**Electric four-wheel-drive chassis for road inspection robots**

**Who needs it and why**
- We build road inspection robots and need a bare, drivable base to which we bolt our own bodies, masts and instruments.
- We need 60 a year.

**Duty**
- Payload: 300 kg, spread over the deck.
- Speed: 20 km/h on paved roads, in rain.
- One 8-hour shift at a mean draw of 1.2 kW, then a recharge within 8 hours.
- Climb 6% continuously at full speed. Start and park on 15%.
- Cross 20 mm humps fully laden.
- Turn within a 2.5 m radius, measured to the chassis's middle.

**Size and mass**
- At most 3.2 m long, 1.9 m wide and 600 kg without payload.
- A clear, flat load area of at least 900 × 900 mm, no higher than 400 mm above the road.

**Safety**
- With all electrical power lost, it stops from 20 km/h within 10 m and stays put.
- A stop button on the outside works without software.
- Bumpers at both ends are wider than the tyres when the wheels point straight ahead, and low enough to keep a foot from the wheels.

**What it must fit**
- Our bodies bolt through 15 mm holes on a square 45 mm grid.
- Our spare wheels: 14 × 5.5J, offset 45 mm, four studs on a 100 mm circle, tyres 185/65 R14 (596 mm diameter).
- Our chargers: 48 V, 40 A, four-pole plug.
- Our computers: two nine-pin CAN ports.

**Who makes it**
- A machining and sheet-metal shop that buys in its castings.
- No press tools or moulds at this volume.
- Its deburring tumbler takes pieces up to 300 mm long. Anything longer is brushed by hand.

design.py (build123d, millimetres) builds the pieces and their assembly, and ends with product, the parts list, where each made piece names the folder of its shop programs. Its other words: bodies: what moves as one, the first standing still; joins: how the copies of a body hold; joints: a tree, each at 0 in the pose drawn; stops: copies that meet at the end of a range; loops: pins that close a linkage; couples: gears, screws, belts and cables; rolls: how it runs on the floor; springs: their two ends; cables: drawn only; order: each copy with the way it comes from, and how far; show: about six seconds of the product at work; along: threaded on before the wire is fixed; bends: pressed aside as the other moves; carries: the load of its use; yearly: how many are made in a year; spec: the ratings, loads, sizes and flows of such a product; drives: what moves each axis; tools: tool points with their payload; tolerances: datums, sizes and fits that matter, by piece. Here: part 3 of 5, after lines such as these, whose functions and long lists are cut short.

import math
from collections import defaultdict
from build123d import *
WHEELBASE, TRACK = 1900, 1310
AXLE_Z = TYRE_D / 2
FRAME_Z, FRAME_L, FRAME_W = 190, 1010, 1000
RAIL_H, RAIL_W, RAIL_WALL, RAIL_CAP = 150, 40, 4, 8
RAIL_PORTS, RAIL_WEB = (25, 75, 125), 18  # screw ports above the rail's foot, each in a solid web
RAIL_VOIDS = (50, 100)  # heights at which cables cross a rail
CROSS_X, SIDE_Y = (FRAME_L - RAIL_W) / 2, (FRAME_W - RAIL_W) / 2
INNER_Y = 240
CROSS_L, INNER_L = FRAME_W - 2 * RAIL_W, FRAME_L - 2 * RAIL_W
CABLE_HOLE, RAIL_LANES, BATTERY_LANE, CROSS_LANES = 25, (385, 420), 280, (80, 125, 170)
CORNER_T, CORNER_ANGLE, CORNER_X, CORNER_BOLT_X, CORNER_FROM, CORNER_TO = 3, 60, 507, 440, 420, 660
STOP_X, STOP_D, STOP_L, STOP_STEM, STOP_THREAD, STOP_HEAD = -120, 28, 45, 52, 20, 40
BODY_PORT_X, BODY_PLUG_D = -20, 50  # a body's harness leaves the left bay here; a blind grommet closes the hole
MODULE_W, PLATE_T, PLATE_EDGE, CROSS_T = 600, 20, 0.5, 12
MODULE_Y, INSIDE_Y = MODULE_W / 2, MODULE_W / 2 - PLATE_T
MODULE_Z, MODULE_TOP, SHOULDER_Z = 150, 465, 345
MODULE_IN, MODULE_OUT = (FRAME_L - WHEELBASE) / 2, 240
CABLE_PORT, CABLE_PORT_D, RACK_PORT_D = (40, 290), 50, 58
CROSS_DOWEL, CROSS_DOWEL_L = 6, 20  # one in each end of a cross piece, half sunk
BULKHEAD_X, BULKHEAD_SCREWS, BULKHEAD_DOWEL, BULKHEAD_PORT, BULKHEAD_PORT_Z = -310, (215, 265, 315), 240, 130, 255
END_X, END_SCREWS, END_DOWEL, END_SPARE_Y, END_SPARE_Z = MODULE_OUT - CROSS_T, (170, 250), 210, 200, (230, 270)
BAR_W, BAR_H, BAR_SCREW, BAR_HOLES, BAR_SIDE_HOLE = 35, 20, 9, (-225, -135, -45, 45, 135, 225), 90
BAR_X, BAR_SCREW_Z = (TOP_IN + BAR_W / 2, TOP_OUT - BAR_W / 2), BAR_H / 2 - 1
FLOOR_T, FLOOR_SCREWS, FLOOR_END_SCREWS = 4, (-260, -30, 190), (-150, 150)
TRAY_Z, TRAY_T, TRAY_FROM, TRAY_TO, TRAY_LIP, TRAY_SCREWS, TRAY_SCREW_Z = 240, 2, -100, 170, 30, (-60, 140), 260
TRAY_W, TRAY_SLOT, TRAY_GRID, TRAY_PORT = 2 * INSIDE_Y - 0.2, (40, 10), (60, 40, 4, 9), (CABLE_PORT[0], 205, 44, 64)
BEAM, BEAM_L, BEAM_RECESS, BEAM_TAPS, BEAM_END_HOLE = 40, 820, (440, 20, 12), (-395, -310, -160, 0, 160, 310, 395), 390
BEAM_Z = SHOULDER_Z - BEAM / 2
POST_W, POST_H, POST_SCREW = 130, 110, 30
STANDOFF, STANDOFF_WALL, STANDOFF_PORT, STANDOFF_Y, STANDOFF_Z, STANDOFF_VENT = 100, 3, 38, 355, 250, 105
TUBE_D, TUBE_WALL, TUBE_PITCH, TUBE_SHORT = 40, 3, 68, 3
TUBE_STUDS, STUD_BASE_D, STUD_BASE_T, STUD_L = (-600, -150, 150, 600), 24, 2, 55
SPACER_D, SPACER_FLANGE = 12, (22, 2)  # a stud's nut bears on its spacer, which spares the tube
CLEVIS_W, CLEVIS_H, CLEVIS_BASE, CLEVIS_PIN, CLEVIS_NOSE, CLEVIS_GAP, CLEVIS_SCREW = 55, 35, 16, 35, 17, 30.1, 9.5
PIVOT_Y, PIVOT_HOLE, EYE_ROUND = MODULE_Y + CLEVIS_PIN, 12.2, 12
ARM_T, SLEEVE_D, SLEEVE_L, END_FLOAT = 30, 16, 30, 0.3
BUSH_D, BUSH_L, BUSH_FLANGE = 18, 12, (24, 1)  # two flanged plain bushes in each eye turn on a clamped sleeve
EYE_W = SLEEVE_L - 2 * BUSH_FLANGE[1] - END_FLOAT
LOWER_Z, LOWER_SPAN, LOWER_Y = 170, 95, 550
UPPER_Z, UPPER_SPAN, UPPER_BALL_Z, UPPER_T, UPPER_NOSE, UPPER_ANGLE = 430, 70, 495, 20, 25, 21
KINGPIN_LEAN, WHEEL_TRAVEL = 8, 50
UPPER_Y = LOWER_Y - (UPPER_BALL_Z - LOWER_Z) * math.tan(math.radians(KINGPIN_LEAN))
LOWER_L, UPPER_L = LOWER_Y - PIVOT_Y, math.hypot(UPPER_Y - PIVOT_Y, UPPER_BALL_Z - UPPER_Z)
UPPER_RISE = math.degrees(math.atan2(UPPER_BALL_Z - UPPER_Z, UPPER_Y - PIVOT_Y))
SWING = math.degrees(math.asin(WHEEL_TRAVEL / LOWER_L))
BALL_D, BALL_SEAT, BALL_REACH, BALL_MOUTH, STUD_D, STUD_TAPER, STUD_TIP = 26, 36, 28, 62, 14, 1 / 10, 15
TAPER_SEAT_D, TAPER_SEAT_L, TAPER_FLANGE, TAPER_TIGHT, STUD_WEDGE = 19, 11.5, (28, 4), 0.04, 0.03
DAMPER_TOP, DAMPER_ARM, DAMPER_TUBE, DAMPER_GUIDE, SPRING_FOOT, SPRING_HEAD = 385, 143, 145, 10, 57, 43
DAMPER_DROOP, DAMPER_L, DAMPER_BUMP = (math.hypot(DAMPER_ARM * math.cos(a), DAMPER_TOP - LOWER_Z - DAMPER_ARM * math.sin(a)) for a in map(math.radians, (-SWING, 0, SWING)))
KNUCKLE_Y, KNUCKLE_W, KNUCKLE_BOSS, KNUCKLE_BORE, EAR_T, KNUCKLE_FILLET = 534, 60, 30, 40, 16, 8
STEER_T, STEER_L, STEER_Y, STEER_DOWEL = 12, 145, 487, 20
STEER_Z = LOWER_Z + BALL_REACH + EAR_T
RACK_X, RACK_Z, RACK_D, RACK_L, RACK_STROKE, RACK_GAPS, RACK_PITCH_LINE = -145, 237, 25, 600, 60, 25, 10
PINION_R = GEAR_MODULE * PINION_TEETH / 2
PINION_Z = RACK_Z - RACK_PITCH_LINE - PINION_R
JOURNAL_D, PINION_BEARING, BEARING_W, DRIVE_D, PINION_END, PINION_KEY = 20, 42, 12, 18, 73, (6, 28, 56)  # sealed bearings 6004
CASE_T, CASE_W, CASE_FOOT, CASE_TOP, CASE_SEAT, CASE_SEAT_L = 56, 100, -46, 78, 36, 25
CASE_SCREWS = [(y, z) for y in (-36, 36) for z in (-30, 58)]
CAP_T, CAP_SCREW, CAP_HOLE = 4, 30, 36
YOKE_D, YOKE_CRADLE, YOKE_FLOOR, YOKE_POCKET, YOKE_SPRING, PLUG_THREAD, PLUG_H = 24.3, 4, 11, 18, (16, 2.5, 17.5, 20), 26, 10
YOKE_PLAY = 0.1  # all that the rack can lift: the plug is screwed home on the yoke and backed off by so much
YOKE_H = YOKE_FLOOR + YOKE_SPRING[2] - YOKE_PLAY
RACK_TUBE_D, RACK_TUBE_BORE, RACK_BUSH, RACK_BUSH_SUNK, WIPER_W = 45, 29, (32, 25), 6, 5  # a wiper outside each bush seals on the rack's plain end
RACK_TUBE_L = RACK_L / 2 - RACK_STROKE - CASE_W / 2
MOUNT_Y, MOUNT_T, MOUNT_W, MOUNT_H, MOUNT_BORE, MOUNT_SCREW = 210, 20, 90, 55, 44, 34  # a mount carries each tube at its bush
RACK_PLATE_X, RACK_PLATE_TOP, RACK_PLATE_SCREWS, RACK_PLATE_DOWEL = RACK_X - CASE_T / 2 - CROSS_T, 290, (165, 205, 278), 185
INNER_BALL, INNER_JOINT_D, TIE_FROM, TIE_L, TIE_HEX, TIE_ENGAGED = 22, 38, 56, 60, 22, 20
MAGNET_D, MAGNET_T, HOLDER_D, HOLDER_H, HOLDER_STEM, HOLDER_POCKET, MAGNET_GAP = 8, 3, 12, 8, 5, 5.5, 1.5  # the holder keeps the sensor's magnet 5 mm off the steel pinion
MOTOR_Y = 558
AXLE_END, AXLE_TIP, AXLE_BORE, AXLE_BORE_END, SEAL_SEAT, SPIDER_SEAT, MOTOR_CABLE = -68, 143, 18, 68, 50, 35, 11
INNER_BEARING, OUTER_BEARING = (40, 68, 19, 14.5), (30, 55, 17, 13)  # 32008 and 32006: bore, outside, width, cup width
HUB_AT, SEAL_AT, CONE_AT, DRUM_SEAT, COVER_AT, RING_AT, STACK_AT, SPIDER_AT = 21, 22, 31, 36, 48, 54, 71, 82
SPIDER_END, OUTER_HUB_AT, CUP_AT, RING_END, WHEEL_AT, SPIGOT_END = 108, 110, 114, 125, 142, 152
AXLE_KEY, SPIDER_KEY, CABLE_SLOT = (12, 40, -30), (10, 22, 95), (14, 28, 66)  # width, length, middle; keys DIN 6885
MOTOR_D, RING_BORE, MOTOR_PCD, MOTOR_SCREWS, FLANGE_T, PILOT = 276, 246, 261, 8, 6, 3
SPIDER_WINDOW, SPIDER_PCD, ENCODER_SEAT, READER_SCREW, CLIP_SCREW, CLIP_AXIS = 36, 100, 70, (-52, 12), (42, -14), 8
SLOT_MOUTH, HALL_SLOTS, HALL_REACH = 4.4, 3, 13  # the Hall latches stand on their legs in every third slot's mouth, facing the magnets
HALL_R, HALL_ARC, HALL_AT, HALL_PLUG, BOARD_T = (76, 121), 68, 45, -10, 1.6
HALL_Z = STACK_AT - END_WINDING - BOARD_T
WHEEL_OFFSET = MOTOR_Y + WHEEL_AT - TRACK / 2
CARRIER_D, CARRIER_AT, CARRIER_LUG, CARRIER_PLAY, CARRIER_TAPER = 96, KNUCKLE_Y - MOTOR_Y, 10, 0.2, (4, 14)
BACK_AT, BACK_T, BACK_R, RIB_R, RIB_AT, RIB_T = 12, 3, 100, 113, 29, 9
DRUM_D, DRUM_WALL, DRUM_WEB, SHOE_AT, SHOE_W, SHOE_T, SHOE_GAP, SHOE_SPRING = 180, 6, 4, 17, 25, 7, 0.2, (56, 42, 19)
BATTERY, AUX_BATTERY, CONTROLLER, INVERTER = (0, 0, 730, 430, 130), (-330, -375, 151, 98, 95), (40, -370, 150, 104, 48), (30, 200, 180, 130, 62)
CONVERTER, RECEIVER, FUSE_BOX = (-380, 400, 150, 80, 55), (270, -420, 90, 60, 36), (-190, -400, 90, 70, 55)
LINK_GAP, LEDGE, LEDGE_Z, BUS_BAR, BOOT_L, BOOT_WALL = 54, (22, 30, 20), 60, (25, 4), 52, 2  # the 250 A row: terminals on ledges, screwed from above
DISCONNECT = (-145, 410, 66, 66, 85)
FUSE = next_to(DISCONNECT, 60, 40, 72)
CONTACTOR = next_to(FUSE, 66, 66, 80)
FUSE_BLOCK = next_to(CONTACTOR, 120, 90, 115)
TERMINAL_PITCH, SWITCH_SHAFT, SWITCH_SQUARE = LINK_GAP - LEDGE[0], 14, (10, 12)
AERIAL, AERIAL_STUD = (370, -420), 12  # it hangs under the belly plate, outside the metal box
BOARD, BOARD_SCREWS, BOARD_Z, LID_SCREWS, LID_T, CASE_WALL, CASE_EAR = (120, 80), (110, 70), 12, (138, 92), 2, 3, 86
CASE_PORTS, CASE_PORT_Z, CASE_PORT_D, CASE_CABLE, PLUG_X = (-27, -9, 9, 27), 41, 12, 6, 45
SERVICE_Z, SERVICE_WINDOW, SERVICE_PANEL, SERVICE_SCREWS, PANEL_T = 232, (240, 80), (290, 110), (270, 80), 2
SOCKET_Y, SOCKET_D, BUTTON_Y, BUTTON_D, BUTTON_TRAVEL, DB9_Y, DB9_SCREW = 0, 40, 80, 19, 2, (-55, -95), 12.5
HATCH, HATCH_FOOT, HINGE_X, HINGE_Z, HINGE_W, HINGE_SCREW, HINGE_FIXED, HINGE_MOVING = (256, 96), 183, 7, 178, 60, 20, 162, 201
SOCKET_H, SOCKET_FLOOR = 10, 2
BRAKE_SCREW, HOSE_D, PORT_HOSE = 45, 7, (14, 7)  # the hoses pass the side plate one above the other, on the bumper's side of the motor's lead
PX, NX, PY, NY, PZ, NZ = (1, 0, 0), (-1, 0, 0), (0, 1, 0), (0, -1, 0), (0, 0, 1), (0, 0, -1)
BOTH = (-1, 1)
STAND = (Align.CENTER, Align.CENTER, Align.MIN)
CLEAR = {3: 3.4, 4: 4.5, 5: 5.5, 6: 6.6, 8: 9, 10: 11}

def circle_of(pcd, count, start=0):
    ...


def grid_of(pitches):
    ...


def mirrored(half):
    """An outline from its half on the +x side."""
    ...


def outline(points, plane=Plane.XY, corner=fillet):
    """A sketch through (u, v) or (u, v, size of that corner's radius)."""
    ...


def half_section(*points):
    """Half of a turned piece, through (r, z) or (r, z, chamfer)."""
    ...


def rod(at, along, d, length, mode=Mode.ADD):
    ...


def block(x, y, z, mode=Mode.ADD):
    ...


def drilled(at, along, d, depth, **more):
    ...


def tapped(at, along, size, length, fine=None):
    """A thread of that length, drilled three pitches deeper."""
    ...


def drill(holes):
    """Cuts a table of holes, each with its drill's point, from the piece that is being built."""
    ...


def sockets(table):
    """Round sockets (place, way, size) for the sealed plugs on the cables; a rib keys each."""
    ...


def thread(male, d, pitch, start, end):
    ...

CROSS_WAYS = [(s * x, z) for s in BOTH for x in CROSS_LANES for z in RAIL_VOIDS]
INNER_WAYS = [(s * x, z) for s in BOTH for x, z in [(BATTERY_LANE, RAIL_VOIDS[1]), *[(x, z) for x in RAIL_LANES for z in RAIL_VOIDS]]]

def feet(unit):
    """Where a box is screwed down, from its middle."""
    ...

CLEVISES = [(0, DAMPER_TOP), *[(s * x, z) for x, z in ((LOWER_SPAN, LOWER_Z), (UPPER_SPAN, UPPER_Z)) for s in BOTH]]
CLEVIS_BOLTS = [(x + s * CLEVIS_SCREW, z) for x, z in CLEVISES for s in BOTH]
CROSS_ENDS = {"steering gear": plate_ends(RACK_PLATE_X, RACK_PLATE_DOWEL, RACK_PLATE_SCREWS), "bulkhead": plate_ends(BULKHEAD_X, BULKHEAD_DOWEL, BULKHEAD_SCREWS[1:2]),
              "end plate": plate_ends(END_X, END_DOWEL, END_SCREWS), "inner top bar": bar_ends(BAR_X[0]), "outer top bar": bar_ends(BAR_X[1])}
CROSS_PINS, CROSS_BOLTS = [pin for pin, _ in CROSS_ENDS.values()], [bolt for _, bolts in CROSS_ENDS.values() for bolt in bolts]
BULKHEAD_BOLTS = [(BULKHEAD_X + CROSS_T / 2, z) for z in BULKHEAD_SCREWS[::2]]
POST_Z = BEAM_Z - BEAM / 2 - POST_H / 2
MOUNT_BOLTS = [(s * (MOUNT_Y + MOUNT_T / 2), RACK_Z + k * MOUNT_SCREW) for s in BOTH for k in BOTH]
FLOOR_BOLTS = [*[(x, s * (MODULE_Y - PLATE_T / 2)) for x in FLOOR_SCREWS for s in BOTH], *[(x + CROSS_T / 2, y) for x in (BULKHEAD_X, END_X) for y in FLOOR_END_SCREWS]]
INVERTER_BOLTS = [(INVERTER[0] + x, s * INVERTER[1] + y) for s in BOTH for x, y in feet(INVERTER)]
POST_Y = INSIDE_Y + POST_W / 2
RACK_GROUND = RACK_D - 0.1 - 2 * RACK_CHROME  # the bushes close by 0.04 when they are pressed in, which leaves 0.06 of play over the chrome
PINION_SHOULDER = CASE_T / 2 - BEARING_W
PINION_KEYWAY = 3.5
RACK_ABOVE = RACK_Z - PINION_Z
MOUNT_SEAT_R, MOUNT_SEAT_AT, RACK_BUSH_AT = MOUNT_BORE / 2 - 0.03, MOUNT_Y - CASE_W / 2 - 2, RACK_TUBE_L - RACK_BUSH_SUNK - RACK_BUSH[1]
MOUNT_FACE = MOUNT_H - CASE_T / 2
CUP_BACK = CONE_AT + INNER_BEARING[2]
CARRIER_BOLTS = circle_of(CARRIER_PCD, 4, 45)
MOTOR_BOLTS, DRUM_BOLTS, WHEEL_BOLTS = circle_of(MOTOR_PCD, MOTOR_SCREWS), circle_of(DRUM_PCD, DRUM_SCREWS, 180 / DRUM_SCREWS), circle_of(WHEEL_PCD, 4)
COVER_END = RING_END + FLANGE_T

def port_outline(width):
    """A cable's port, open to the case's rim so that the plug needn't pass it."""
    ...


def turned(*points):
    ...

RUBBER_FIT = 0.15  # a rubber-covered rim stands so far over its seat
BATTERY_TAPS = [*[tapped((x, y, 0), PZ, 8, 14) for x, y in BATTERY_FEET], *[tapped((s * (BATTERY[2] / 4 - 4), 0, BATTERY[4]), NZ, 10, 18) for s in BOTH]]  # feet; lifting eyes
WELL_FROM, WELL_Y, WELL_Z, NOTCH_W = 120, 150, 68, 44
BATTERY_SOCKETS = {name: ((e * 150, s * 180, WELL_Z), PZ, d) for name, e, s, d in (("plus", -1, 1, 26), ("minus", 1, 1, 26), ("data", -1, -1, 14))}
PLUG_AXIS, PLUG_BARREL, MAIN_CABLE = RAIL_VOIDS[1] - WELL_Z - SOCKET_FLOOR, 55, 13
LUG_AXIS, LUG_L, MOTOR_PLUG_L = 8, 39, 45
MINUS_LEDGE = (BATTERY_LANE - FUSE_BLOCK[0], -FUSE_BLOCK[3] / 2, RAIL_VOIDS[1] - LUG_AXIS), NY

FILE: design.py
FUSE_BLOCK_SOCKETS = {**{name: ((x, -FUSE_BLOCK[3] / 2, z), NY, d) for name, x, z, d in (("front right", -40, 20, 22), ("front left", -10, 20, 22), ("converter", -40, 50, 16), ("front steering", -10, 50, 16))},
                      **{name: ((FUSE_BLOCK[2] / 2, y, z), PX, d) for name, y, z, d in (("rear right", 25, 50, 22), ("rear left", -10, 50, 22), ("rear steering", 25, 100, 16), ("charging", -10, 96, 20))}}
FUSE_BOX_SOCKETS = {name: ((x, 21, FUSE_BOX[4]), PZ, d) for name, x, d in (("battery", -34, 16), ("converter", -16, 17), ("front", 2, 14), ("rear", 18, 14), ("controller", 34, 14))}
CONTACTOR_SOCKETS = {"coil": ((0, 0, CONTACTOR[4]), PZ, 14)}
CONVERTER_SOCKETS = {"in": ((CONVERTER[2] / 2, -15, 25), PX, 16), "out": ((-RAIL_LANES[1] - CONVERTER[0], 0, CONVERTER[4]), PZ, 18)}
RECEIVER_SOCKETS = {"bus": ((-RECEIVER[2] / 2, 0, 20), NX, 14), "aerial": ((25, 0, RECEIVER[4]), PZ, 10)}
INVERTER_SOCKETS = {"supply": ((-INVERTER[2] / 2, 0, 30), NX, 22), "near bus": ((-INVERTER[2] / 2, -40, 45), NX, 14), "far bus": ((INVERTER[2] / 2, 0, 20), PX, 14),
                    "motor": ((CABLE_PORT[0] - INVERTER[0], 0, INVERTER[4]), PZ, 22)}


def socket_threads(*listed):
    """For a plug's coupling nut."""
    return [thread(True, d, 1, Vector(at) + Vector(along) * SOCKET_FLOOR, Vector(at) + Vector(along) * SOCKET_H) for at, along, d in listed]


def foot_taps(unit):
    return [tapped((x, y, 0), PZ, 6, 10) for x, y in feet(unit)]


def casing(unit, height=None, radius=5):
    with BuildPart() as part:
        with BuildSketch():
            RectangleRounded(*unit[2:4], radius)
        extrude(amount=height or unit[4])
    return part.part


def end_ledges(unit, ends=BOTH):
    """Where a ledge's top leaves the body, and which way."""
    return [((s * unit[2] / 2, 0, LEDGE_Z), (s, 0, 0)) for s in ends]


LEDGES = {DISCONNECT: end_ledges(DISCONNECT), FUSE: end_ledges(FUSE), CONTACTOR: end_ledges(CONTACTOR), FUSE_BLOCK: [*end_ledges(FUSE_BLOCK, [-1]), MINUS_LEDGE]}


def switchgear_taps(unit):
    return [*foot_taps(unit), *[tapped(Vector(at) + Vector(along) * LEDGE[0] / 2, NZ, 8, 13) for at, along in LEDGES[unit]]]


def terminals(unit):
    length, width, thick = LEDGE
    with Locations(*[Plane(at, x_dir=along, z_dir=PZ) for at, along in LEDGES[unit]]):
        Box(2 * length, width, thick, align=(Align.CENTER, Align.CENTER, Align.MAX))
    drill(switchgear_taps(unit))


def make_battery():
    """Each socket faces up in a well; the notch beside it passes the unplugged cable when the pack is lifted out."""
    with BuildPart() as part:
        add(casing(BATTERY, radius=12))
        with BuildSketch(Plane.XY.offset(BATTERY[4])):
            with GridLocations(BATTERY[2] / 4 - 4, BATTERY[3] / 2 - 8, 4, 2):
                RectangleRounded(160, 190, 10)
        extrude(amount=-3, mode=Mode.SUBTRACT)
        for (x, y, _), _, _ in BATTERY_SOCKETS.values():
            e, across_it = math.copysign(1, x), (math.copysign(WELL_Y, y), math.copysign(BATTERY[3] / 2, y))
            block((e * WELL_FROM, e * BATTERY_LANE), across_it, (WELL_Z, BATTERY[4]), Mode.SUBTRACT)
            block((e * BATTERY_LANE - NOTCH_W / 2, e * BATTERY_LANE + NOTCH_W / 2), across_it, (0, BATTERY[4]), Mode.SUBTRACT)
        sockets(BATTERY_SOCKETS)
        drill(BATTERY_TAPS)
    return part.part


def make_battery_plug():
    """From the foot of its coupling nut; the cable leaves along x."""
    r, deep = BATTERY_SOCKETS["plus"][2] / 2, SOCKET_H - SOCKET_FLOOR
    with BuildPart() as part:
        revolve(half_section((r, 0), (r + 3, 0, 0.5), (r + 3, 16, 1), (r, 16), (r, PLUG_AXIS + r, 3), (0, PLUG_AXIS + r), (0, deep), (r, deep)), axis=Axis.Z)
        rod((0, 0, PLUG_AXIS), PX, 22, PLUG_BARREL)
        rod((PLUG_BARREL, 0, PLUG_AXIS), NX, MAIN_CABLE, 20, Mode.SUBTRACT)
    return part.part


def make_motor_plug():
    """Slim enough to pass the axle's nut, the knuckle and the side plate's port."""
    r, deep, lead = INVERTER_SOCKETS["motor"][2] / 2, SOCKET_H - SOCKET_FLOOR, MOTOR_CABLE / 2
    return turned((r, 0), (r + 3, 0, 0.5), (r + 3, 38, 1), (lead + 3, 38), (lead + 2, MOTOR_PLUG_L), (lead, MOTOR_PLUG_L), (lead, 25), (0, 25), (0, deep), (r, deep))


def make_cable_lug():
    """From its screw's hole; the barrel lies along x."""
    with BuildPart() as part:
        block((-9, 15), (-10, 10), (0, BUS_BAR[1]))
        rod((LUG_L, 0, LUG_AXIS), NX, 2 * LUG_AXIS, LUG_L - 13)
        rod((LUG_L, 0, LUG_AXIS), NX, MAIN_CABLE, 20, Mode.SUBTRACT)
        drill([drilled((0, 0, BUS_BAR[1]), NZ, 8.4, BUS_BAR[1] + 1)])
    return part.part


def make_terminal_boot():
    """From the top of the ledges that it grips."""
    y, t, top = LEDGE[1] / 2 - RUBBER_FIT, BOOT_WALL, 2 * LUG_AXIS + 1
    with BuildPart() as part:
        extrude(outline(mirrored([(y, top, 2), (y, -LEDGE[2]), (y + t, -LEDGE[2]), (y + t, top + t, 2 + t)]), Plane.YZ), BOOT_L / 2, both=True)
    return part.part


SWITCH_FACE = DISCONNECT[1] + DISCONNECT[3] / 2
HANDLE_AT = FRAME_W / 2 + 1 - SWITCH_FACE
ROTOR_TAPS = [tapped((0, 0, HANDLE_AT + SWITCH_SQUARE[1]), NZ, 5, 15)]


def make_service_disconnect():
    with BuildPart() as part:
        add(casing(DISCONNECT, radius=8))
        terminals(DISCONNECT)
        rod((0, DISCONNECT[3] / 2, RAIL_VOIDS[0]), NY, 20.1, 20, Mode.SUBTRACT)
    return part.part


def make_disconnect_rotor():
    """From the switch's face; its shaft passes the right rail."""
    r, (flats, length) = SWITCH_SHAFT / 2, SWITCH_SQUARE
    with BuildPart() as part:
        revolve(half_section((0, -20), (10, -20, 0.5), (10, 0), (13, 0), (13, 3), (r, 3), (r, HANDLE_AT), (0, HANDLE_AT)), axis=Axis.Z)
        block((-flats / 2, flats / 2), (-flats / 2, flats / 2), (HANDLE_AT, HANDLE_AT + length))
        drill(ROTOR_TAPS)
    return part.part


def make_disconnect_handle():
    """Lies along the rail while the battery is on."""
    flats, length = SWITCH_SQUARE
    with BuildPart() as part:
        with BuildSketch():
            Circle(14)
            SlotOverall(76, 12)
        extrude(amount=length + 3)
        Box(flats + 0.1, flats + 0.1, length, align=STAND, mode=Mode.SUBTRACT)
        Hole(CLEAR[5] / 2)
    return part.part


def make_fuse_box():
    with BuildPart() as part:
        add(casing(FUSE_BOX))
        with Locations((0, -12, FUSE_BOX[4])):
            Box(FUSE_BOX[2] - 14, 32, 10, align=STAND)  # the fuses' lid
        sockets(FUSE_BOX_SOCKETS)
        drill(foot_taps(FUSE_BOX))
    return part.part


def make_main_fuse():
    with BuildPart() as part:
        add(casing(FUSE))
        chamfer(part.edges().group_by(Axis.Z)[-1], 2)
        terminals(FUSE)
    return part.part


def make_contactor():
    with BuildPart() as part:
        add(casing(CONTACTOR, 18))
        Cylinder(CONTACTOR[3] / 2 - 1, CONTACTOR[4], align=STAND)
        terminals(CONTACTOR)
        sockets(CONTACTOR_SOCKETS)
    return part.part


def make_fuse_block():
    with BuildPart() as part:
        add(casing(FUSE_BLOCK))
        with Locations((0, 0, FUSE_BLOCK[4])), GridLocations(26, 40, 4, 2):
            Box(14, 32, 10, align=STAND)
        terminals(FUSE_BLOCK)
        sockets(FUSE_BLOCK_SOCKETS)
    return part.part

def finned(unit, table):
    with BuildPart() as part:
        add(casing(unit))
        with Locations((0, 0, unit[4])), GridLocations(0, 12, 1, int(unit[3] / 12) - 1):
            Box(unit[2], 7, 16, mode=Mode.SUBTRACT)
        sockets(table)
        drill(foot_taps(unit))
    return part.part


def make_radio_receiver():
    with BuildPart() as part:
        add(casing(RECEIVER))
        sockets(RECEIVER_SOCKETS)
        drill(foot_taps(RECEIVER))
    return part.part


AERIAL_STUD_L = 16


def make_aerial():
    r = AERIAL_STUD / 2
    return turned((0, -18), (25, -18, 6), (25, 0), (r, 0), (r, AERIAL_STUD_L, 0.5), (0, AERIAL_STUD_L))


def make_auxiliary_battery():
    with BuildPart() as part:
        add(casing(AUX_BATTERY))
        chamfer(part.edges().group_by(Axis.Z)[-1], 2)
        for s in BOTH:
            block((55, 67), (s * 30 - 4, s * 30 + 4), (AUX_BATTERY[4], AUX_BATTERY[4] + 8))
    return part.part


STOP_TRAVEL = 4


def make_stop_button():
    return turned((0, -28), (9.5, -28), (9.5, -12), (11, -12), (11, 0), (STOP_D / 2, 0), (STOP_D / 2, 6, 1), (7.05, 6), (7.05, -8), (0, -8))


def make_stop_head():
    """A bright mushroom, dished in the middle."""
    back, face, r = 6 + STOP_TRAVEL, 20 + STOP_TRAVEL, STOP_HEAD / 2
    with BuildPart() as part:
        revolve(outline([(0, STOP_TRAVEL - 7), (7, STOP_TRAVEL - 7), (7, back), (r, back, 1.5), (r, face, 5), (9, face), (7, face - 2), (0, face - 2)], Plane.XZ), axis=Axis.Z)
    return part.part


def make_charging_socket():
    with BuildPart() as part:
        revolve(half_section((0, -30), (SOCKET_D / 2, -30, 1), (SOCKET_D / 2, 0), (26, 0), (26, 9, 2), (0, 9)), axis=Axis.Z)
        drill([drilled((x, y, 9), NZ, 7, 18) for x, y in circle_of(22, 4)])
    return part.part


def make_power_button():
    return turned((0, -28), (BUTTON_D / 2, -28, 1), (BUTTON_D / 2, 0), (11, 0), (11, 2, 1), (7.05, 2), (7.05, -6), (0, -6))


def make_power_button_cap():
    return turned((0, BUTTON_TRAVEL - 5), (7, BUTTON_TRAVEL - 5), (7, 3, 0.5), (0, 3))


def grommet(hole, length, bore=None, squeeze=0.4):
    """Lines a hole from z = 0 down; its outside is drawn free."""
    r = hole / 2
    inside = bore / 2 if bore else r - 1.5
    return turned((inside, -length), (r + squeeze, -length, 0.8), (r + squeeze, 0), (r + 3, 0), (r + 3, 2, 0.8), (inside, 2, 0.8))


def make_blind_grommet():
    r, flange = CABLE_HOLE / 2, BODY_PLUG_D / 2
    return turned((r - 1.5, -RAIL_W), (r + 0.4, -RAIL_W, 0.8), (r + 0.4, 0), (flange, 0), (flange, 3, 1.5), (0, 3), (0, 1), (r - 1.5, 1))


def make_port_grommet():
    """Slit, so that it is laid round the motor's lead and the hoses; it grips them where they begin to flex."""
    r = CABLE_PORT_D / 2
    with BuildPart() as part:
        revolve(half_section((0, -PLATE_T), (r + 0.4, -PLATE_T, 0.8), (r + 0.4, 0), (r + 3, 0), (r + 3, 2, 0.8), (0, 2)), axis=Axis.Z)
        for d, places in ((MOTOR_CABLE, [(0, 0)]), (HOSE_D, [(PORT_HOSE[0], s * PORT_HOSE[1]) for s in BOTH])):
            with Locations(*[(x, y, 2) for x, y in places]):
                Hole(d / 2)
    return part.part


def make_slot_grommet():
    with BuildPart() as part:
        extrude(port_outline(CASE_PORT_D + 4), CASE_WALL / 2 + 1.5, both=True)
        extrude(port_outline(CASE_PORT_D + 4) - port_outline(CASE_PORT_D + 0.8), CASE_WALL / 2, both=True, mode=Mode.SUBTRACT)
        Hole(CASE_CABLE / 2)
    return part.part


DB9_TAPS = [drilled((0, s * DB9_SCREW, 0), NZ, 3, 7, tap=3, tap_depth=6.5) for s in BOTH]


def make_data_socket():
    with BuildPart() as part:
        block((-6.3, 6.3), (-15.5, 15.5), (-6, 0))
        block((-5, 5), (-8.5, 8.5), (-14, 6))
        fillet(part.edges().filter_by(Axis.Z).group_by(Axis.Z)[-1], 2)
        drill(DB9_TAPS)
    return part.part


def make_hinge_leaf():
    """From the middle of its pin, which lies along x."""
    low = HINGE_FIXED - HINGE_Z
    with BuildPart() as part:
        block((-HINGE_W / 2, HINGE_W / 2), (low - 8, -3), (-HINGE_X, 3 - HINGE_X))
        rod((-HINGE_W / 2, 0, 0), PX, 12, HINGE_W)
        rod((-HINGE_W / 4, 0, 0), PX, 13, HINGE_W / 2, Mode.SUBTRACT)
        rod((-HINGE_W / 4, 0, 0), PX, 5, HINGE_W / 2)
        drill([drilled((s * HINGE_SCREW, low, 3 - HINGE_X), NZ, CLEAR[4], 4) for s in BOTH])
    return part.part


def make_hinge_flap():
    high, face, half = HINGE_MOVING - HINGE_Z, PANEL_T - HINGE_X, HINGE_W / 4 - 0.1
    with BuildPart() as part:
        block((-HINGE_W / 2, HINGE_W / 2), (7, high + 8), (face, face + 3))
        block((-half, half), (0, 8), (face, face + 3))
        rod((-half, 0, 0), PX, 12, 2 * half)
        rod((-half, 0, 0), PX, 5, 2 * half, Mode.SUBTRACT)
        drill([drilled((s * HINGE_SCREW, high, face + 3), NZ, CLEAR[4], 4) for s in BOTH])
    return part.part


# ---------------------------------------------------------------- bought: fasteners

KEY_SIZE = {3: 2.5, 4: 3, 5: 4, 6: 5, 8: 6, 10: 8, 12: 10}
CAP_HEAD = {3: 5.5, 4: 7, 5: 8.5, 6: 10, 8: 13, 10: 16, 12: 18}
BUTTON_HEAD = {4: (7.6, 2.5), 5: (9.5, 3), 6: (10.5, 4), 8: (14, 5), 10: (17.5, 6)}


def hexagon(flats, z=0):
    with BuildSketch(Plane.XY.offset(z)) as sketch:
        RegularPolygon(flats / 2, 6, major_radius=False)
    return sketch.sketch


def cap_screw(d, length):
    with BuildPart() as part:
        revolve(half_section((0, -length), (d / 2, -length, d / 12), (d / 2, 0), (CAP_HEAD[d] / 2, 0), (CAP_HEAD[d] / 2, d, d / 10), (0, d)), axis=Axis.Z)
        extrude(hexagon(KEY_SIZE[d], d), -0.55 * d, mode=Mode.SUBTRACT)
    return part.part


def button_screw(d, length):
    head, key = BUTTON_HEAD[d]
    with BuildPart() as part:
        revolve(half_section((0, -length), (d / 2, -length, d / 12), (d / 2, 0), (head / 2, 0), (head / 2, 0.08 * d), (0.44 * head, 0.3 * d), (0.62 * key, 0.55 * d), (0, 0.55 * d)), axis=Axis.Z)
        extrude(hexagon(key, 0.55 * d), -0.33 * d, mode=Mode.SUBTRACT)
    return part.part


def countersunk_screw(d, length):
    with BuildPart() as part:
        revolve(half_section((0, -length), (d / 2, -length, d / 12), (d / 2, -0.62 * d), (1.12 * d, 0), (0, 0)), axis=Axis.Z)
        extrude(hexagon(BUTTON_HEAD[d][1]), -0.4 * d, mode=Mode.SUBTRACT)
    return part.part


def tapping_screw(length):
    with BuildPart() as part:
        revolve(half_section((0, -length), (0.3, -length), (1.45, 2.3 - length), (1.45, 0), (2.75, 0), (2.75, 2.4, 1), (0, 2.4)), axis=Axis.Z)
        with Locations((0, 0, 2.4)), PolarLocations(0, 2, 0, 180):
            Box(2.8, 0.6, 2.4, mode=Mode.SUBTRACT)
    return part.part


def nut(d, flats, height, collar=0):
    with BuildPart() as part:
        extrude(hexagon(flats), height)
        revolve(half_section((0, 0), (flats / 2, 0), (0.58 * flats, 0.06 * flats), (0.58 * flats, height - 0.06 * flats), (flats / 2, height), (0, height)), axis=Axis.Z, mode=Mode.INTERSECT)
        if collar:
            revolve(half_section((0, height), (0.47 * flats, height), (0.47 * flats, height + collar, collar / 3), (0, height + collar)), axis=Axis.Z)
        Hole(d / 2)
    return part.part


def dowel(d, length):
    return turned((0, 0), (d / 2, 0, d / 10), (d / 2, length, d / 10), (0, length))


def make_stud_spacer():
    r, flange, t = SPACER_D / 2, SPACER_FLANGE[0] / 2, SPACER_FLANGE[1]
    return turned((4.5, -TUBE_D), (r, -TUBE_D, 0.5), (r, 0), (flange, 0), (flange, t), (4.5, t))


def make_weld_stud():
    return turned((0, 0), (STUD_BASE_D / 2, 0), (STUD_BASE_D / 2, STUD_BASE_T), (4, STUD_BASE_T), (4, STUD_L, 0.6), (0, STUD_L))


# ---------------------------------------------------------------- places, bodies and order of assembly

PLACES, BODIES = defaultdict(list), defaultdict(list, frame=[])
JOINS, JOINTS, STOPS, LOOPS, COUPLES, SPRINGS, BENDS, DRIVES, WHEELS, CABLES, ORDER = ([] for _ in range(11))
FLIP = Rot(180, 0, 0)


def point(frame, *xyz):
    return [round(v, 3) for v in (frame * Pos(*xyz)).position]


def way(frame, along):
    return [round(v, 5) for v in (frame * Pos(*along)).position - frame.position]


def facing(frame, at, out, x=None):
    """A place in that frame whose z points along out."""
    return frame * Location(Plane(at, x_dir=x, z_dir=out))


def place(name, at, body="frame"):
    PLACES[name].append(at)
    BODIES[body].append(f"{name}-{len(PLACES[name])}")
    return BODIES[body][-1]


def put(steps, names, along=None, travel=60):
    steps.append({"put": names, **({"from": along, "travel": travel} if along else {})})


def fit(steps, name, at, along=None, travel=60, body="frame"):
    """Places one copy, and lists its step."""
    put(steps, [copy := place(name, at, body)], along, travel)
    return copy


def fasten(steps, name, frame, spots, out, travel=None, body="frame"):
    """Places screws, nuts or pins that all come from one side, and lists their step. Whatever screws into metal without a lock nut is thread-locked."""
    names = [place(name, facing(frame, spot, out), body) for spot in spots]
    put(steps, names, way(frame, out), travel or float(name.rpartition("x")[2]) + 2)
    return names


def bring(steps, name, group, along, travel):
    steps.append({"group": name, "steps": group})
    put(steps, ["@" + name], along, travel)


def join(a, b, how):
    JOINS.append([a, b, how])


def joint(name, kind, on, moves, frame, at, axis, **more):
    JOINTS.append({"name": name, "type": kind, "on": on, "moves": moves, "at": point(frame, *at), "axis": way(frame, axis), **more})


WORLD = Location()
MODULES = {"front": Pos(-WHEELBASE / 2, 0, 0) * Rot(0, 0, 180), "rear": Pos(WHEELBASE / 2, 0, 0)}
CORNERS = {"front left": ("front", 1), "front right": ("front", -1), "rear left": ("rear", -1), "rear right": ("rear", 1)}
RACKS, RACK_STOPS, SIDE_PLATES = {}, {}, {}


def corner_frame(end, side):
    """y runs outward on that side of the module; the deck lies toward -side along x."""
    return MODULES[end] * Rot(0, 0, 0 if side > 0 else 180)


def fit_centre_frame():
    def lined_rail(name, at, ways, along):
        piece = fit(steps := [], name, at)
        for lining in fasten(steps, "Cable grommet", at, [(x, -RAIL_W / 2, z) for x, z in ways], NY, RAIL_W + 2):
            join(lining, piece, "press")
        bring(ORDER, piece.lower(), steps, list(along), 160)

    lined_rail("Cross member", Pos(-CROSS_X, 0, FRAME_Z) * Rot(0, 0, 90), CROSS_WAYS, PZ)
    for s in BOTH:
        lined_rail("Inner rail", Pos(0, s * INNER_Y, FRAME_Z) * Rot(0, 0, 90 + s * 90), INNER_WAYS, PZ)
    lined_rail("Cross member", Pos(CROSS_X, 0, FRAME_Z) * Rot(0, 0, -90), CROSS_WAYS, PX)
    for e in BOTH:
        fasten(ORDER, "Cap screw M10x60", WORLD, [(e * FRAME_L / 2, s * INNER_Y, FRAME_Z + z) for s in BOTH for z in RAIL_PORTS], (e, 0, 0))


def cross_piece(end, what, name, at):
    """Begins a group: a cross piece of a module, with a dowel pressed into each end."""
    piece, (x, z) = fit(steps := [], name, at), CROSS_ENDS[what][0]
    for s in BOTH:
        join(*fasten(steps, "Dowel 6x20", MODULES[end], [(x, s * (INSIDE_Y - CROSS_DOWEL_L / 2), z)], (0, s, 0)), piece, "press")
    return piece, steps


def steering_gear(end):
    """The rack, its pinion and its motor, built on the rack plate."""
    m, steps = MODULES[end], []
    g, rack, pinion = m * Pos(RACK_X, 0, PINION_Z), f"{end} rack", f"{end} pinion"
    case = fit(steps, "Gear case", g)
    for s in BOTH:
        at, tube = facing(g, (0, s * CASE_W / 2, RACK_ABOVE), (0, s, 0)), []
        RACK_STOPS[end, s] = fit(tube, "Rack tube", at)
        join(fit(tube, "Rack bush", at * Pos(0, 0, RACK_BUSH_AT), way(at, PZ), 35), RACK_STOPS[end, s], "press")
        bring(steps, f"{end} rack tube {s + 2}", tube, way(at, PZ), 30)
        join(RACK_STOPS[end, s], case, "press")
        fit(steps, "Rack mount", facing(g, (0, s * MOUNT_Y, RACK_ABOVE), (0, s, 0), PX), way(at, PZ), 50)
    RACKS[end] = fit(steps, "Rack", facing(g, (0, 0, RACK_ABOVE), NZ, PY), way(g, PY), RACK_L, rack)
    for s in BOTH:
        seat = (0, s * (CASE_W / 2 + RACK_TUBE_L - RACK_BUSH_SUNK), RACK_ABOVE)
        join(*fasten(steps, "Rack wiper", g, [seat], (0, s, 0), RACK_STROKE + 10), RACK_STOPS[end, s], "press")
    p, shaft = facing(g, (0, 0, 0), NX, PZ), []
    gear = fit(shaft, "Pinion", p, body=pinion)
    tip = p * Pos(0, 0, -CASE_T / 2) * FLIP
    join(holder := fit(shaft, "Magnet holder", tip, way(tip, PZ), 10, pinion), gear, "glue")
    join(fit(shaft, "Sensor magnet", tip * Pos(0, 0, HOLDER_H - MAGNET_T), way(tip, PZ), 10, pinion), holder, "glue")
    bring(steps, pinion, shaft, way(p, PZ), 70)
    for s in BOTH:
        at = facing(p, (0, 0, s * PINION_SHOULDER), (0, 0, s))
        inner, outer = place("Pinion bearing inner ring", at, pinion), place("Pinion bearing outer ring", at)
        put(steps, [inner, outer], way(at, PZ), 80)
        join(inner, gear, "press")
        join(outer, case, "press")
    fit(steps, "Pinion key", p * Pos(DRIVE_D / 2 - PINION_KEYWAY, 0, PINION_KEY[2]), way(p, PX), 10, pinion)
    bring(steps, f"{end} rack plate", cross_piece(end, "steering gear", "Rack plate", facing(m, (RACK_PLATE_X, 0, 0), PX, PY))[1], way(m, NX), 70)
    fasten(steps, "Cap screw M8x70", m, [(RACK_X + MOUNT_FACE, y, z) for y, z in MOUNT_BOLTS], PX)
    face = -CASE_T / 2 - CROSS_T
    motor, output = place("Steering motor", g * Pos(face, 0, 0)), place("Steering motor output", p * Pos(0, 0, 0.5 - face), pinion)
    put(steps, [motor, output], way(m, NX), 60)
    fasten(steps, "Cap screw M8x80", g, [(CASE_T / 2, y, z) for y, z in CASE_SCREWS], PX)
    fit(steps, "Bearing cap", facing(g, (CASE_T / 2, 0, 0), PX, PY), way(g, PX), 20)
    fit(steps, "Angle sensor", facing(g, (CASE_T / 2 + CAP_T, 0, 0), PX, PY), way(g, PX), 20)
    fasten(steps, "Cap screw M5x16", g, [(CASE_T / 2 + CAP_T + 4, s * CAP_SCREW, -8) for s in BOTH], PX)
    top = RACK_ABOVE + RACK_GROUND / 2
    fit(steps, "Yoke", g * Pos(0, 0, top), list(PZ), 45)
    fit(steps, "Yoke spring", g * Pos(0, 0, top + YOKE_FLOOR), list(PZ), 40)
    fit(steps, "Yoke plug", g * Pos(0, 0, top + YOKE_H + YOKE_PLAY), list(PZ), 15)
    turn = math.degrees(RACK_STROKE / PINION_R)
    joint(f"{end} steering", "hinge", "frame", pinion, g, (0, 0, 0), PX, range=[-turn, turn])
    joint(rack, "slide", "frame", rack, g, (0, 0, RACK_ABOVE), PY, range=[-RACK_STROKE, RACK_STROKE])
    COUPLES.append({"follows": rack, "drive": f"{end} steering", "ratio": -math.radians(PINION_R), "between": [RACKS[end], gear]})
    DRIVES.append({"joint": f"{end} steering", "by": [motor, output], "rated": 64, "peak": 102, "speed": 360, "brake": True})  # 4 N m x 20 x 0.8; without power, its 5 N m brake holds the wheels
    return steps


def fit_side_plate(end, s):
    m, y, steps = MODULES[end], s * (MODULE_Y - PLATE_T / 2), []
    plate = fit(steps, "Side plate", facing(m, (0, y + PLATE_T / 2, 0), NY, PX))
    put(steps, [place("Clevis", facing(m, (x, s * MODULE_Y, z), (0, s, 0), PX)) for x, z in CLEVISES], way(m, (0, s, 0)), 20)
    fasten(steps, "Cap screw M10x35", m, [(x, s * INSIDE_Y, z) for x, z in CLEVIS_BOLTS], (0, -s, 0))
    bring(ORDER, f"{end} side plate {s + 2}", steps, way(m, (0, s, 0)), 60)
    pin = fit(ORDER, "Dowel 8x60", facing(m, (MODULE_IN - RAIL_W, y, FRAME_Z + RAIL_VOIDS[0]), PX), way(m, NX), 62)
    join(pin, plate, "press")
    fasten(ORDER, "Cap screw M10x60", m, [(MODULE_IN - RAIL_W, y, FRAME_Z + z) for z in RAIL_PORTS], NX)
    SIDE_PLATES[end, s] = plate


def service_point():
    """The rear end plate with its sockets and hatch."""
    plate = facing(MODULES["rear"], (END_X, 0, 0), PX, PY)
    _, steps = cross_piece("rear", "end plate", "Service plate", plate)
    at, panel = plate * Pos(0, SERVICE_Z, -PANEL_T), []
    fit(panel, "Service panel", at)
    fit(panel, "Charging socket", at * Pos(SOCKET_Y, 0, PANEL_T), way(at, PZ), 35)
    button = at * Pos(BUTTON_Y, 0, PANEL_T)
    put(panel, [place("Power button", button), place("Power button cap", button, "power button")], way(at, PZ), 35)
    for name, y in (("Charging socket nut", SOCKET_Y), ("Power button nut", BUTTON_Y)):
        fit(panel, name, at * Pos(y, 0, 0) * FLIP, way(at, NZ), 35)
    put(panel, [place("Data socket", at * Pos(y, 0, 0)) for y in DB9_Y], way(at, NZ), 15)
    fasten(panel, "Cap screw M3x6", at, [(y, s * DB9_SCREW, PANEL_T) for y in DB9_Y for s in BOTH], PZ)
    bring(steps, "service panel", panel, way(at, NZ), 20)
    fasten(steps, "Button screw M5x12", at, [(y, z, 0) for y, z in grid_of(SERVICE_SCREWS)], NZ)
    pin, door = plate * Pos(0, HINGE_Z, CROSS_T + HINGE_X), []
    leaf, flap = place("Hatch hinge leaf", pin), place("Hatch hinge flap", pin, "hatch")
    put(door, [leaf, flap])
    hatch = fit(door, "Hatch", plate * Pos(0, HATCH_FOOT, CROSS_T), way(plate, NZ), 10, "hatch")
    fasten(door, "Button screw M4x12", plate, [(s * HINGE_SCREW, HINGE_MOVING, CROSS_T + PANEL_T + 3) for s in BOTH], PZ, body="hatch")
    fasten(door, "Lock nut M4", plate, [(s * HINGE_SCREW, HINGE_MOVING, CROSS_T) for s in BOTH], NZ, 10, "hatch")
    bring(steps, "hatch", door, way(plate, PZ), 15)
    fasten(steps, "Button screw M4x12", plate, [(s * HINGE_SCREW, HINGE_FIXED, CROSS_T + 3) for s in BOTH], PZ)
    joint("hatch", "hinge", "frame", "hatch", pin, (0, 0, 0), PX, range=[0, 180], holds_by=[leaf, flap])
    joint("power button", "slide", "frame", "power button", button, (0, 0, 0), NZ, range=[0, BUTTON_TRAVEL], after={"hatch": 120})
    return steps


def brake_frame(end):
    """Under the rearward top bar of that module."""
    return Pos(point(MODULES[end], BAR_X[end == "rear"], 0, MODULE_TOP - BAR_H))


def inverter_frame(s):
    return Pos(INVERTER[0], s * INVERTER[1], MODULE_Z)


def fit_module(end):
    """Each cross piece is plugged into the first side plate and screwed at once; the second plate goes onto their dowels."""
    m, across_it = MODULES[end], way(MODULES[end], NY)
    side_screws = lambda s, bolts: fasten(ORDER, "Cap screw M6x35", m, [(x, s * MODULE_Y, z) for x, z in bolts], (0, s, 0))
    tray_screws = lambda s: fasten(ORDER, "Button screw M6x12", m, [(x, s * (TRAY_W / 2 - TRAY_T), TRAY_SCREW_Z) for x in TRAY_SCREWS], (0, -s, 0), 60)

    def plug_in(what, steps):
        bring(ORDER, f"{end} {what}", steps, across_it, 30)
        side_screws(1, CROSS_ENDS[what][1])

    fit_side_plate(end, 1)
    plug_in("steering gear", steering_gear(end))
    bulkhead, steps = cross_piece(end, "bulkhead", "Bulkhead", facing(m, (BULKHEAD_X, 0, 0), PX, PY))
    for lining in fasten(steps, "Bulkhead grommet", m, [(BULKHEAD_X, s * CROSS_LANES[1], BULKHEAD_PORT_Z) for s in BOTH], NX, CROSS_T + 2):
        join(lining, bulkhead, "press")
    plug_in("bulkhead", steps)
    plug_in("end plate", service_point() if end == "rear" else cross_piece(end, "end plate", "End plate", facing(m, (END_X, 0, 0), PX, PY))[1])
    fit(ORDER, "Tray", m * Pos(0, 0, TRAY_Z), across_it, MODULE_W)
    tray_screws(1)
    for what, x in zip(("inner top bar", "outer top bar"), BAR_X):
        plug_in(what, cross_piece(end, what, "Top bar", m * Pos(x, 0, MODULE_TOP - BAR_H))[1])
    fit_side_plate(end, -1)
    side_screws(-1, CROSS_BOLTS)
    tray_screws(-1)
    floor = []
    fit(floor, "Floor plate", m * Pos(0, 0, MODULE_Z - FLOOR_T))
    put(floor, [place("Inverter", m * inverter_frame(s)) for s in BOTH], list(PZ), 20)
    fasten(floor, "Button screw M6x12", m, [(x, y, MODULE_Z - FLOOR_T) for x, y in INVERTER_BOLTS], NZ)
    bring(ORDER, f"{end} floor", floor, list(NZ), 70)
    fasten(ORDER, "Button screw M6x12", m, [(x, y, MODULE_Z - FLOOR_T) for x, y in FLOOR_BOLTS], NZ)
    at = brake_frame(end)
    ORDER.append({"put": [place(name, at) for name in ("Brake unit", "Brake motor", "Brake reservoir")], "path": [[-40, 0, 0], [0, 0, 120]]})
    fasten(ORDER, "Button screw M8x30", at, [(0, s * BRAKE_SCREW, BAR_H) for s in BOTH], PZ)
    for s in BOTH:
        fit(ORDER, "Post", facing(m, (MODULE_OUT + BEAM / 2, s * POST_Y, POST_Z), PZ, (s, 0, 0)), way(m, PX), 20)
        fasten(ORDER, "Cap screw M10x60", m, [(MODULE_OUT + BEAM, s * (MODULE_Y - PLATE_T / 2), POST_Z + k * POST_SCREW) for k in BOTH], PX)
    fit(ORDER, "End beam", m * Pos(MODULE_OUT + BEAM / 2, 0, BEAM_Z), list(PZ), 20)
    fasten(ORDER, "Button screw M10x60", m, [(MODULE_OUT + BEAM, s * (MODULE_Y - PLATE_T / 2), BEAM_Z) for s in BOTH], PX)
    fasten(ORDER, "Button screw M10x60", m, [(MODULE_OUT + BEAM / 2, s * STANDOFF_Y, SHOULDER_Z) for s in BOTH], PZ)


def fit_side_rails():
    for s, side in ((-1, "Left"), (1, "Right")):
        fit(ORDER, f"{side} rail", Pos(0, s * SIDE_Y, FRAME_Z), [0, s, 0], 30)
        for e in BOTH:
            fit(ORDER, "Corner plate", facing(WORLD, (0, 0, FRAME_Z + RAIL_H / 2), (0, 0, e * s), (e, 0, 0)), [0, s, 0], 30)
            fasten(ORDER, "Cap screw M6x35", WORLD, [(e * (WHEELBASE / 2 + x), s * (MODULE_Y + CORNER_T), z) for x, z in BULKHEAD_BOLTS], (0, s, 0))
        for name, x in (("Button screw M10x60", CROSS_X), ("Button screw M8x55", CORNER_BOLT_X)):
            fasten(ORDER, name, WORLD, [(e * x, s * (FRAME_W / 2 + CORNER_T), FRAME_Z + z) for e in BOTH for z in RAIL_PORTS], (0, s, 0))
        fasten(ORDER, "Lock nut M8", WORLD, [(e * CORNER_BOLT_X, s * CROSS_L / 2, FRAME_Z + z) for e in BOTH for z in RAIL_PORTS], (0, -s, 0), 15)
    for s, button in ((-1, "left stop button"), (1, "right stop button")):
        at = facing(WORLD, (-s * STOP_X, s * FRAME_W / 2, FRAME_Z + RAIL_PORTS[2]), (0, s, 0))
        fit(ORDER, "Stop housing", at, [0, s, 0], 60)
        fit(ORDER, "Thin nut M20", at * Pos(0, 0, -RAIL_W) * FLIP, [0, -s, 0], 15)
        put(ORDER, [place("Stop button", at * Pos(0, 0, STOP_L)), place("Stop button head", at * Pos(0, 0, STOP_L), button)], [0, s, 0], 35)
        joint(button, "slide", "frame", button, at, (0, 0, STOP_L), NZ, range=[0, STOP_TRAVEL])
    join(fit(ORDER, "Blind grommet", facing(WORLD, (BODY_PORT_X, -FRAME_W / 2, FRAME_Z + RAIL_VOIDS[1]), NY), list(NY), RAIL_W + 2), "Left rail-1", "press")


def hub_motor(name, w, spin):
    """w is the axle's frame, spin the wheel's. Flange sealant closes both covers on the ring, and the heads of the wheel studs; the brake's screws are set with thread lock."""
    fixed, turning, out, back, steps = f"{name} knuckle", f"{name} wheel", way(w, PZ), way(w, NZ), []
    axle = fit(steps, "Axle", w, body=fixed)
    join(fit(steps, "Axle grommet", w * Pos(0, 0, AXLE_END) * FLIP, back, 27, fixed), axle, "press")

    def bearing(group, size, at, cover):
        cup, cone = place(f"{size} bearing cup", at, turning), place(f"{size} bearing cone", at, fixed)
        put(group, [cup, cone], way(at, PZ), 45)
        join(cup, cover, "press")

    cover = fit(group := [], "Inner cover", spin, body=turning)
    bearing(group, "Inner", w * Pos(0, 0, CUP_BACK) * FLIP, cover)
    join(fit(group, "Shaft seal", w * Pos(0, 0, SEAL_AT), back, 15, turning), cover, "press")
    bring(steps, f"{name} inner cover", group, out, 145)
    fit(steps, "Spider key", w * Pos(SPIDER_SEAT / 2 - 5, 0, SPIDER_KEY[2]), way(w, PX), 10, fixed)

    spider = fit(group := [], "Spider", w, body=fixed)
    stack, windings = (place(piece, w * Pos(0, 0, STACK_AT), fixed) for piece in ("Stator stack", "Stator windings"))
    put(group, [stack, windings], out, 50)
    join(stack, spider, "glue")
    join(fit(group, "Hall board", w * Pos(0, 0, HALL_Z) * Rot(0, 0, HALL_AT), back, HALL_REACH + 2, fixed), windings, "glue")
    fit(group, "Cable clip", w, back, 20, fixed)
    fasten(group, "Button screw M5x12", w, [(*CLIP_SCREW, SPIDER_AT - 2)], NZ, body=fixed)
    fit(group, "Encoder reader", w * Pos(0, 0, SPIDER_END), out, 10, fixed)
    fasten(group, "Cap screw M3x12", w, [(READER_SCREW[0], s * READER_SCREW[1], SPIDER_END + 6) for s in BOTH], PZ, body=fixed)
    bring(steps, f"{name} stator", group, out, 85)
    join(spider, axle, "press")

    # Four long M5 rods in the ring's holes guide and clock it through the inner cover's; four jacking screws let it down against the magnets' pull
    ring = fit(group := [], "Rotor ring", spin, body=turning)
    join(magnets := fit(group, "Magnet ring", spin * Pos(0, 0, STACK_AT), out, 60, turning), ring, "glue")
    bring(steps, f"{name} rotor", group, out, 90)
    fasten(steps, "Countersunk screw M5x16", spin, [(x, y, COVER_AT) for x, y in MOTOR_BOLTS], NZ, body=turning)

    cover = fit(group := [], "Outer cover", spin, body=turning)
    studs = [place("Wheel stud", spin * Pos(x, y, RING_END - PILOT), turning) for x, y in WHEEL_BOLTS]
    put(group, studs, back, 50)
    JOINS.extend([stud, cover, "press"] for stud in studs)
    join(fit(group, "Encoder ring", spin * Pos(0, 0, OUTER_HUB_AT), back, 10, turning), cover, "glue")
    bring(steps, f"{name} outer cover", group, out, 40)
    fasten(steps, "Countersunk screw M5x16", spin, [(x, y, COVER_END) for x, y in MOTOR_BOLTS], PZ, body=turning)
    bearing(steps, "Outer", w * Pos(0, 0, CUP_AT), cover)
    fit(steps, "Bearing nut", w * Pos(0, 0, CUP_AT + OUTER_BEARING[2]), out, 25, fixed)
    join(fit(steps, "Grease cap", w * Pos(0, 0, SPIGOT_END), out, 10, turning), cover, "press")
    fit(steps, "Brake drum", spin, back, 125, turning)
    fasten(steps, "Button screw M8x16", spin, [(x, y, DRUM_SEAT - DRUM_WEB) for x, y in DRUM_BOLTS], NZ, body=turning)
    fit(steps, "Axle key", w * Pos(KNUCKLE_BORE / 2 - 5, 0, AXLE_KEY[2]), way(w, PX), 10, fixed)

    end, at = CORNERS[name][0].title(), back_plate_frame(name)
    fit(group := [], "Brake carrier", w, body=fixed)
    put(group, [place(f"{end} {piece}", at, fixed) for piece in ("back plate", "brake shoes")], out, 60)
    fasten(group, "Button screw M8x20", w, [(x, y, BACK_AT + BACK_T) for x, y in CARRIER_BOLTS], PZ, body=fixed)
    bring(steps, f"{name} brake", group, back, 120)
    # Every wheel has a hydraulic brake; without power, springs put the rear ones on, which stops the laden chassis from 20 km/h in 7 m
    DRIVES.append({"joint": turning, "by": [stack, magnets], "rated": 60, "peak": 180, "speed": 1200, "brake": name.startswith("rear")})
    return steps


def wheel_frames(name):
    end, side = CORNERS[name]
    w = facing(corner_frame(end, side), (0, MOTOR_Y, AXLE_Z), PY, PX)
    return w, w * Rot(0, 0, 180 if end == "front" else 270)


def back_plate_frame(name):
    """The axle's frame, with x toward the wheel cylinder: up in front, and toward the bumper at the rear."""
    end, side = CORNERS[name]
    return wheel_frames(name)[0] * Rot(0, 0, -90 if end == "front" else 0 if side > 0 else 180)


def wishbone_group(name, piece, at, span, stud, ball, seat):
    body, steps = f"{name} {piece.lower()}", []
    arm = fit(steps, piece, at, body=body)
    for s in BOTH:
        eye = facing(at, (s * span, 0, 0), (s, 0, 0))
        for mouth in (eye, eye * FLIP):
            join(fit(steps, "Pivot bush", mouth * Pos(0, 0, EYE_W / 2), way(mouth, PZ), BUSH_L + 2, body), arm, "press")
        fit(steps, "Pivot bush sleeve", eye * Pos(0, 0, -SLEEVE_L / 2), way(eye, PZ), SLEEVE_L + 2)
    housing, shank = place("Ball joint housing", ball[0], body), place(stud, ball[1], f"{name} knuckle")
    steps.append({"put": [housing, shank], "path": [way(ball[0], (0, 0, -25)), way(ball[1], (0, 0, -70))]})
    join(housing, arm, "press")
    join(shank, seat, "press")  # its nut draws the taper tight
    return steps


def pivot_bolt(frame, x, y, z, s, body="frame"):
    fasten(ORDER, "Cap screw M12x75", frame, [(x + s * CLEVIS_W / 2, y, z)], (s, 0, 0), body=body)
    fasten(ORDER, "Lock nut M12", frame, [(x - s * CLEVIS_W / 2, y, z)], (-s, 0, 0), 21, body)

def fit_corner(name):
    end, side = CORNERS[name]
    c, (w, spin), deck = corner_frame(end, side), wheel_frames(name), -side
    knuckle, lower, upper, tie, body, shaft, wheel = (f"{name} {part}" for part in ("knuckle", "lower wishbone", "upper wishbone", "tie rod", "damper", "damper rod", "wheel"))

    d = facing(c, (0, PIVOT_Y + DAMPER_ARM, LOWER_Z), (0, -DAMPER_ARM, DAMPER_TOP - LOWER_Z), PX)
    damper, steps = [place("Damper body", d, body), place("Damper rod", d, shaft)], []
    put(steps, damper)
    fit(steps, "Spring seat", d * Pos(0, 0, SPRING_FOOT), way(d, NZ), 85, body)
    join(bump := fit(steps, "Bump stop", d * Pos(0, 0, DAMPER_TUBE), way(d, PZ), 90, shaft), damper[1], "press")
    spring = fit(steps, "Road spring", d * Pos(0, 0, SPRING_FOOT), way(d, PZ), 185)
    head = fit(steps, "Damper head", d, way(d, PZ), 65, shaft)
    BENDS.append([bump, damper[0]])
    bring(ORDER, f"{name} coil-over", steps, way(d, NZ), 50)
    pivot_bolt(c, 0, PIVOT_Y, DAMPER_TOP, 1)

    inner = Vector(deck * -RACK_X, RACK_L / 2 + INNER_BALL, RACK_Z)
    outer = Vector(deck * STEER_L, STEER_Y, STEER_Z + STEER_T + BALL_REACH)
    t, reach = facing(c, inner, outer - inner), (outer - inner).length
    socket, ball_rod = place("Inner joint housing", facing(c, inner, PY), f"{end} rack"), place("Inner joint ball rod", t, tie)
    put(ORDER, [socket, ball_rod], way(c, PY), 50)
    fit(ORDER, "Thin nut M14", t * Pos(0, 0, TIE_FROM) * FLIP, way(t, PZ), 35, tie)

    def taper_seat(stud, piece):
        join(seat := fit(steps, "Taper seat", stud * Pos(0, 0, BALL_REACH), way(stud, NZ), TAPER_SEAT_L + 2, knuckle), piece, "press")
        return seat

    upright = fit(steps := [], "Knuckle", c * Pos(0, KNUCKLE_Y, AXLE_Z), body=knuckle)
    lower_stud, upper_stud, tie_stud = c * Pos(0, LOWER_Y, LOWER_Z), c * Pos(0, UPPER_Y, UPPER_BALL_Z) * Rot(KINGPIN_LEAN, 0, 0) * FLIP, facing(c, outer, NZ)
    lower_seat, upper_seat = taper_seat(lower_stud, upright), taper_seat(upper_stud, upright)
    arm = fit(steps, "Steering arm", facing(c, (0, LOWER_Y, STEER_Z + (STEER_T if deck < 0 else 0)), (0, 0, deck), (deck, 0, 0)), way(c, PY), 40, knuckle)
    for pin in fasten(steps, "Hardened dowel", c, [(s * STEER_DOWEL, LOWER_Y, STEER_Z - EAR_T + 30) for s in BOTH], NZ, 32, knuckle):
        join(pin, upright, "press")
        join(pin, arm, "press")
    tie_seat = taper_seat(tie_stud, arm)
    along = (inner - outer).normalized()
    put(link := [], [place("Tie rod end", facing(c, outer, Vector(NZ) - along * Vector(NZ).dot(along), along), tie), shank := place("Tie rod ball stud", tie_stud, knuckle)])
    join(shank, tie_seat, "press")
    fit(link, "Thin nut M14", t * Pos(0, 0, TIE_FROM + TIE_L), way(t, NZ), 40, tie)
    fit(link, "Tie rod", t * Pos(0, 0, TIE_FROM), way(t, NZ), 35, tie)
    bring(steps, tie, link, list(PZ), 35)
    fasten(steps, "Stud nut M12", c, [(outer.X, outer.Y, STEER_Z)], NZ, 20, knuckle)
    low, high = c * Pos(0, PIVOT_Y, LOWER_Z), c * Pos(0, PIVOT_Y, UPPER_Z) * Rot(UPPER_RISE, 0, 0)
    bring(steps, lower, wishbone_group(name, "Lower wishbone", low, LOWER_SPAN, "Lower ball stud", (lower_stud, lower_stud), lower_seat), list(NZ), 60)
    stud_nut = place("Stud nut M12", c * Pos(0, LOWER_Y, STEER_Z + STEER_T), knuckle)
    steps.append({"put": [stud_nut], "path": [[0, 0, 17], way(c, (0, 60, 0))]})  # tightened by a spanner from the side
    bring(steps, f"{name} hub motor", hub_motor(name, w, spin), way(w, PZ), 90)
    fit(steps, "Axle nut", w * Pos(0, 0, CARRIER_AT - KNUCKLE_BOSS) * FLIP, way(w, NZ), 22, knuckle)
    bring(ORDER, knuckle, steps, way(t, PZ), 25)

    pivot_bolt(c, 0, PIVOT_Y + DAMPER_ARM, LOWER_Z, 1, lower)
    ball = high * Pos(0, UPPER_L, 0) * FLIP, upper_stud
    bring(ORDER, upper, wishbone_group(name, "Upper wishbone", high, UPPER_SPAN, "Upper ball stud", ball, upper_seat), way(upper_stud, NZ), 50)
    fasten(ORDER, "Stud nut M12", upper_stud, [(0, 0, BALL_REACH + EAR_T)], PZ, 29, knuckle)
    for s in BOTH:
        pivot_bolt(c, s * LOWER_SPAN, PIVOT_Y, LOWER_Z, s)
        pivot_bolt(c, s * UPPER_SPAN, PIVOT_Y, UPPER_Z, s)
    m = MODULES[end]
    plug = place("Motor plug", m * inverter_frame(side) * Pos(INVERTER_SOCKETS["motor"][0]) * Pos(0, 0, SOCKET_FLOOR))
    ORDER.append({"put": [plug], "path": [[0, 0, 50], way(c, (0, 30, 0)), [0, 0, 210]]})
    port = facing(m, (CABLE_PORT[0], side * MODULE_Y, CABLE_PORT[1]), (0, side, 0), PX)
    join(fit(ORDER, "Port grommet", port, way(port, PZ), PLATE_T + 2), SIDE_PLATES[end, side], "press")

    kingpin = Vector(0, UPPER_Y - LOWER_Y, UPPER_BALL_Z - LOWER_Z).normalized()
    joint(f"{name} suspension", "hinge", "frame", lower, low, (0, 0, 0), PX, range=[-SWING, SWING])
    joint(upper, "hinge", "frame", upper, high, (0, 0, 0), PX)
    joint(knuckle, "ball", lower, knuckle, c, (0, LOWER_Y, LOWER_Z), kingpin)
    joint(tie, "ball", f"{end} rack", tie, t, (0, 0, 0), PZ)
    joint(body, "hinge", lower, body, d, (0, 0, 0), PX)
    joint(shaft, "slide", body, shaft, d, (0, 0, DAMPER_L), PZ, range=[DAMPER_BUMP - DAMPER_L, DAMPER_DROOP - DAMPER_L])
    joint(wheel, "hinge", knuckle, wheel, WORLD, point(w, 0, 0, WHEEL_AT - WHEEL_OFFSET), NY)
    LOOPS.extend([{"type": "ball", "between": [upper, knuckle], "at": point(c, 0, UPPER_Y, UPPER_BALL_Z), "axis": way(c, kingpin)},
                  {"type": "ball", "between": [tie, knuckle], "at": point(t, 0, 0, reach), "axis": list(PZ)},
                  {"between": [shaft, "frame"], "at": point(d, 0, 0, DAMPER_L), "axis": way(c, PX)}])
    STOPS.extend([*[{"joint": f"{name} suspension", "at": s * SWING, "between": [damper[0], other]} for s, other in zip(BOTH, (damper[1], head))],
                  {"joint": f"{end} rack", "at": -side * RACK_STROKE, "between": [socket, RACK_STOPS[end, side]]}])
    SPRINGS.append({"copy": spring, "from": [body, point(d, 0, 0, SPRING_FOOT)], "to": [shaft, point(d, 0, 0, DAMPER_L - SPRING_HEAD)]})
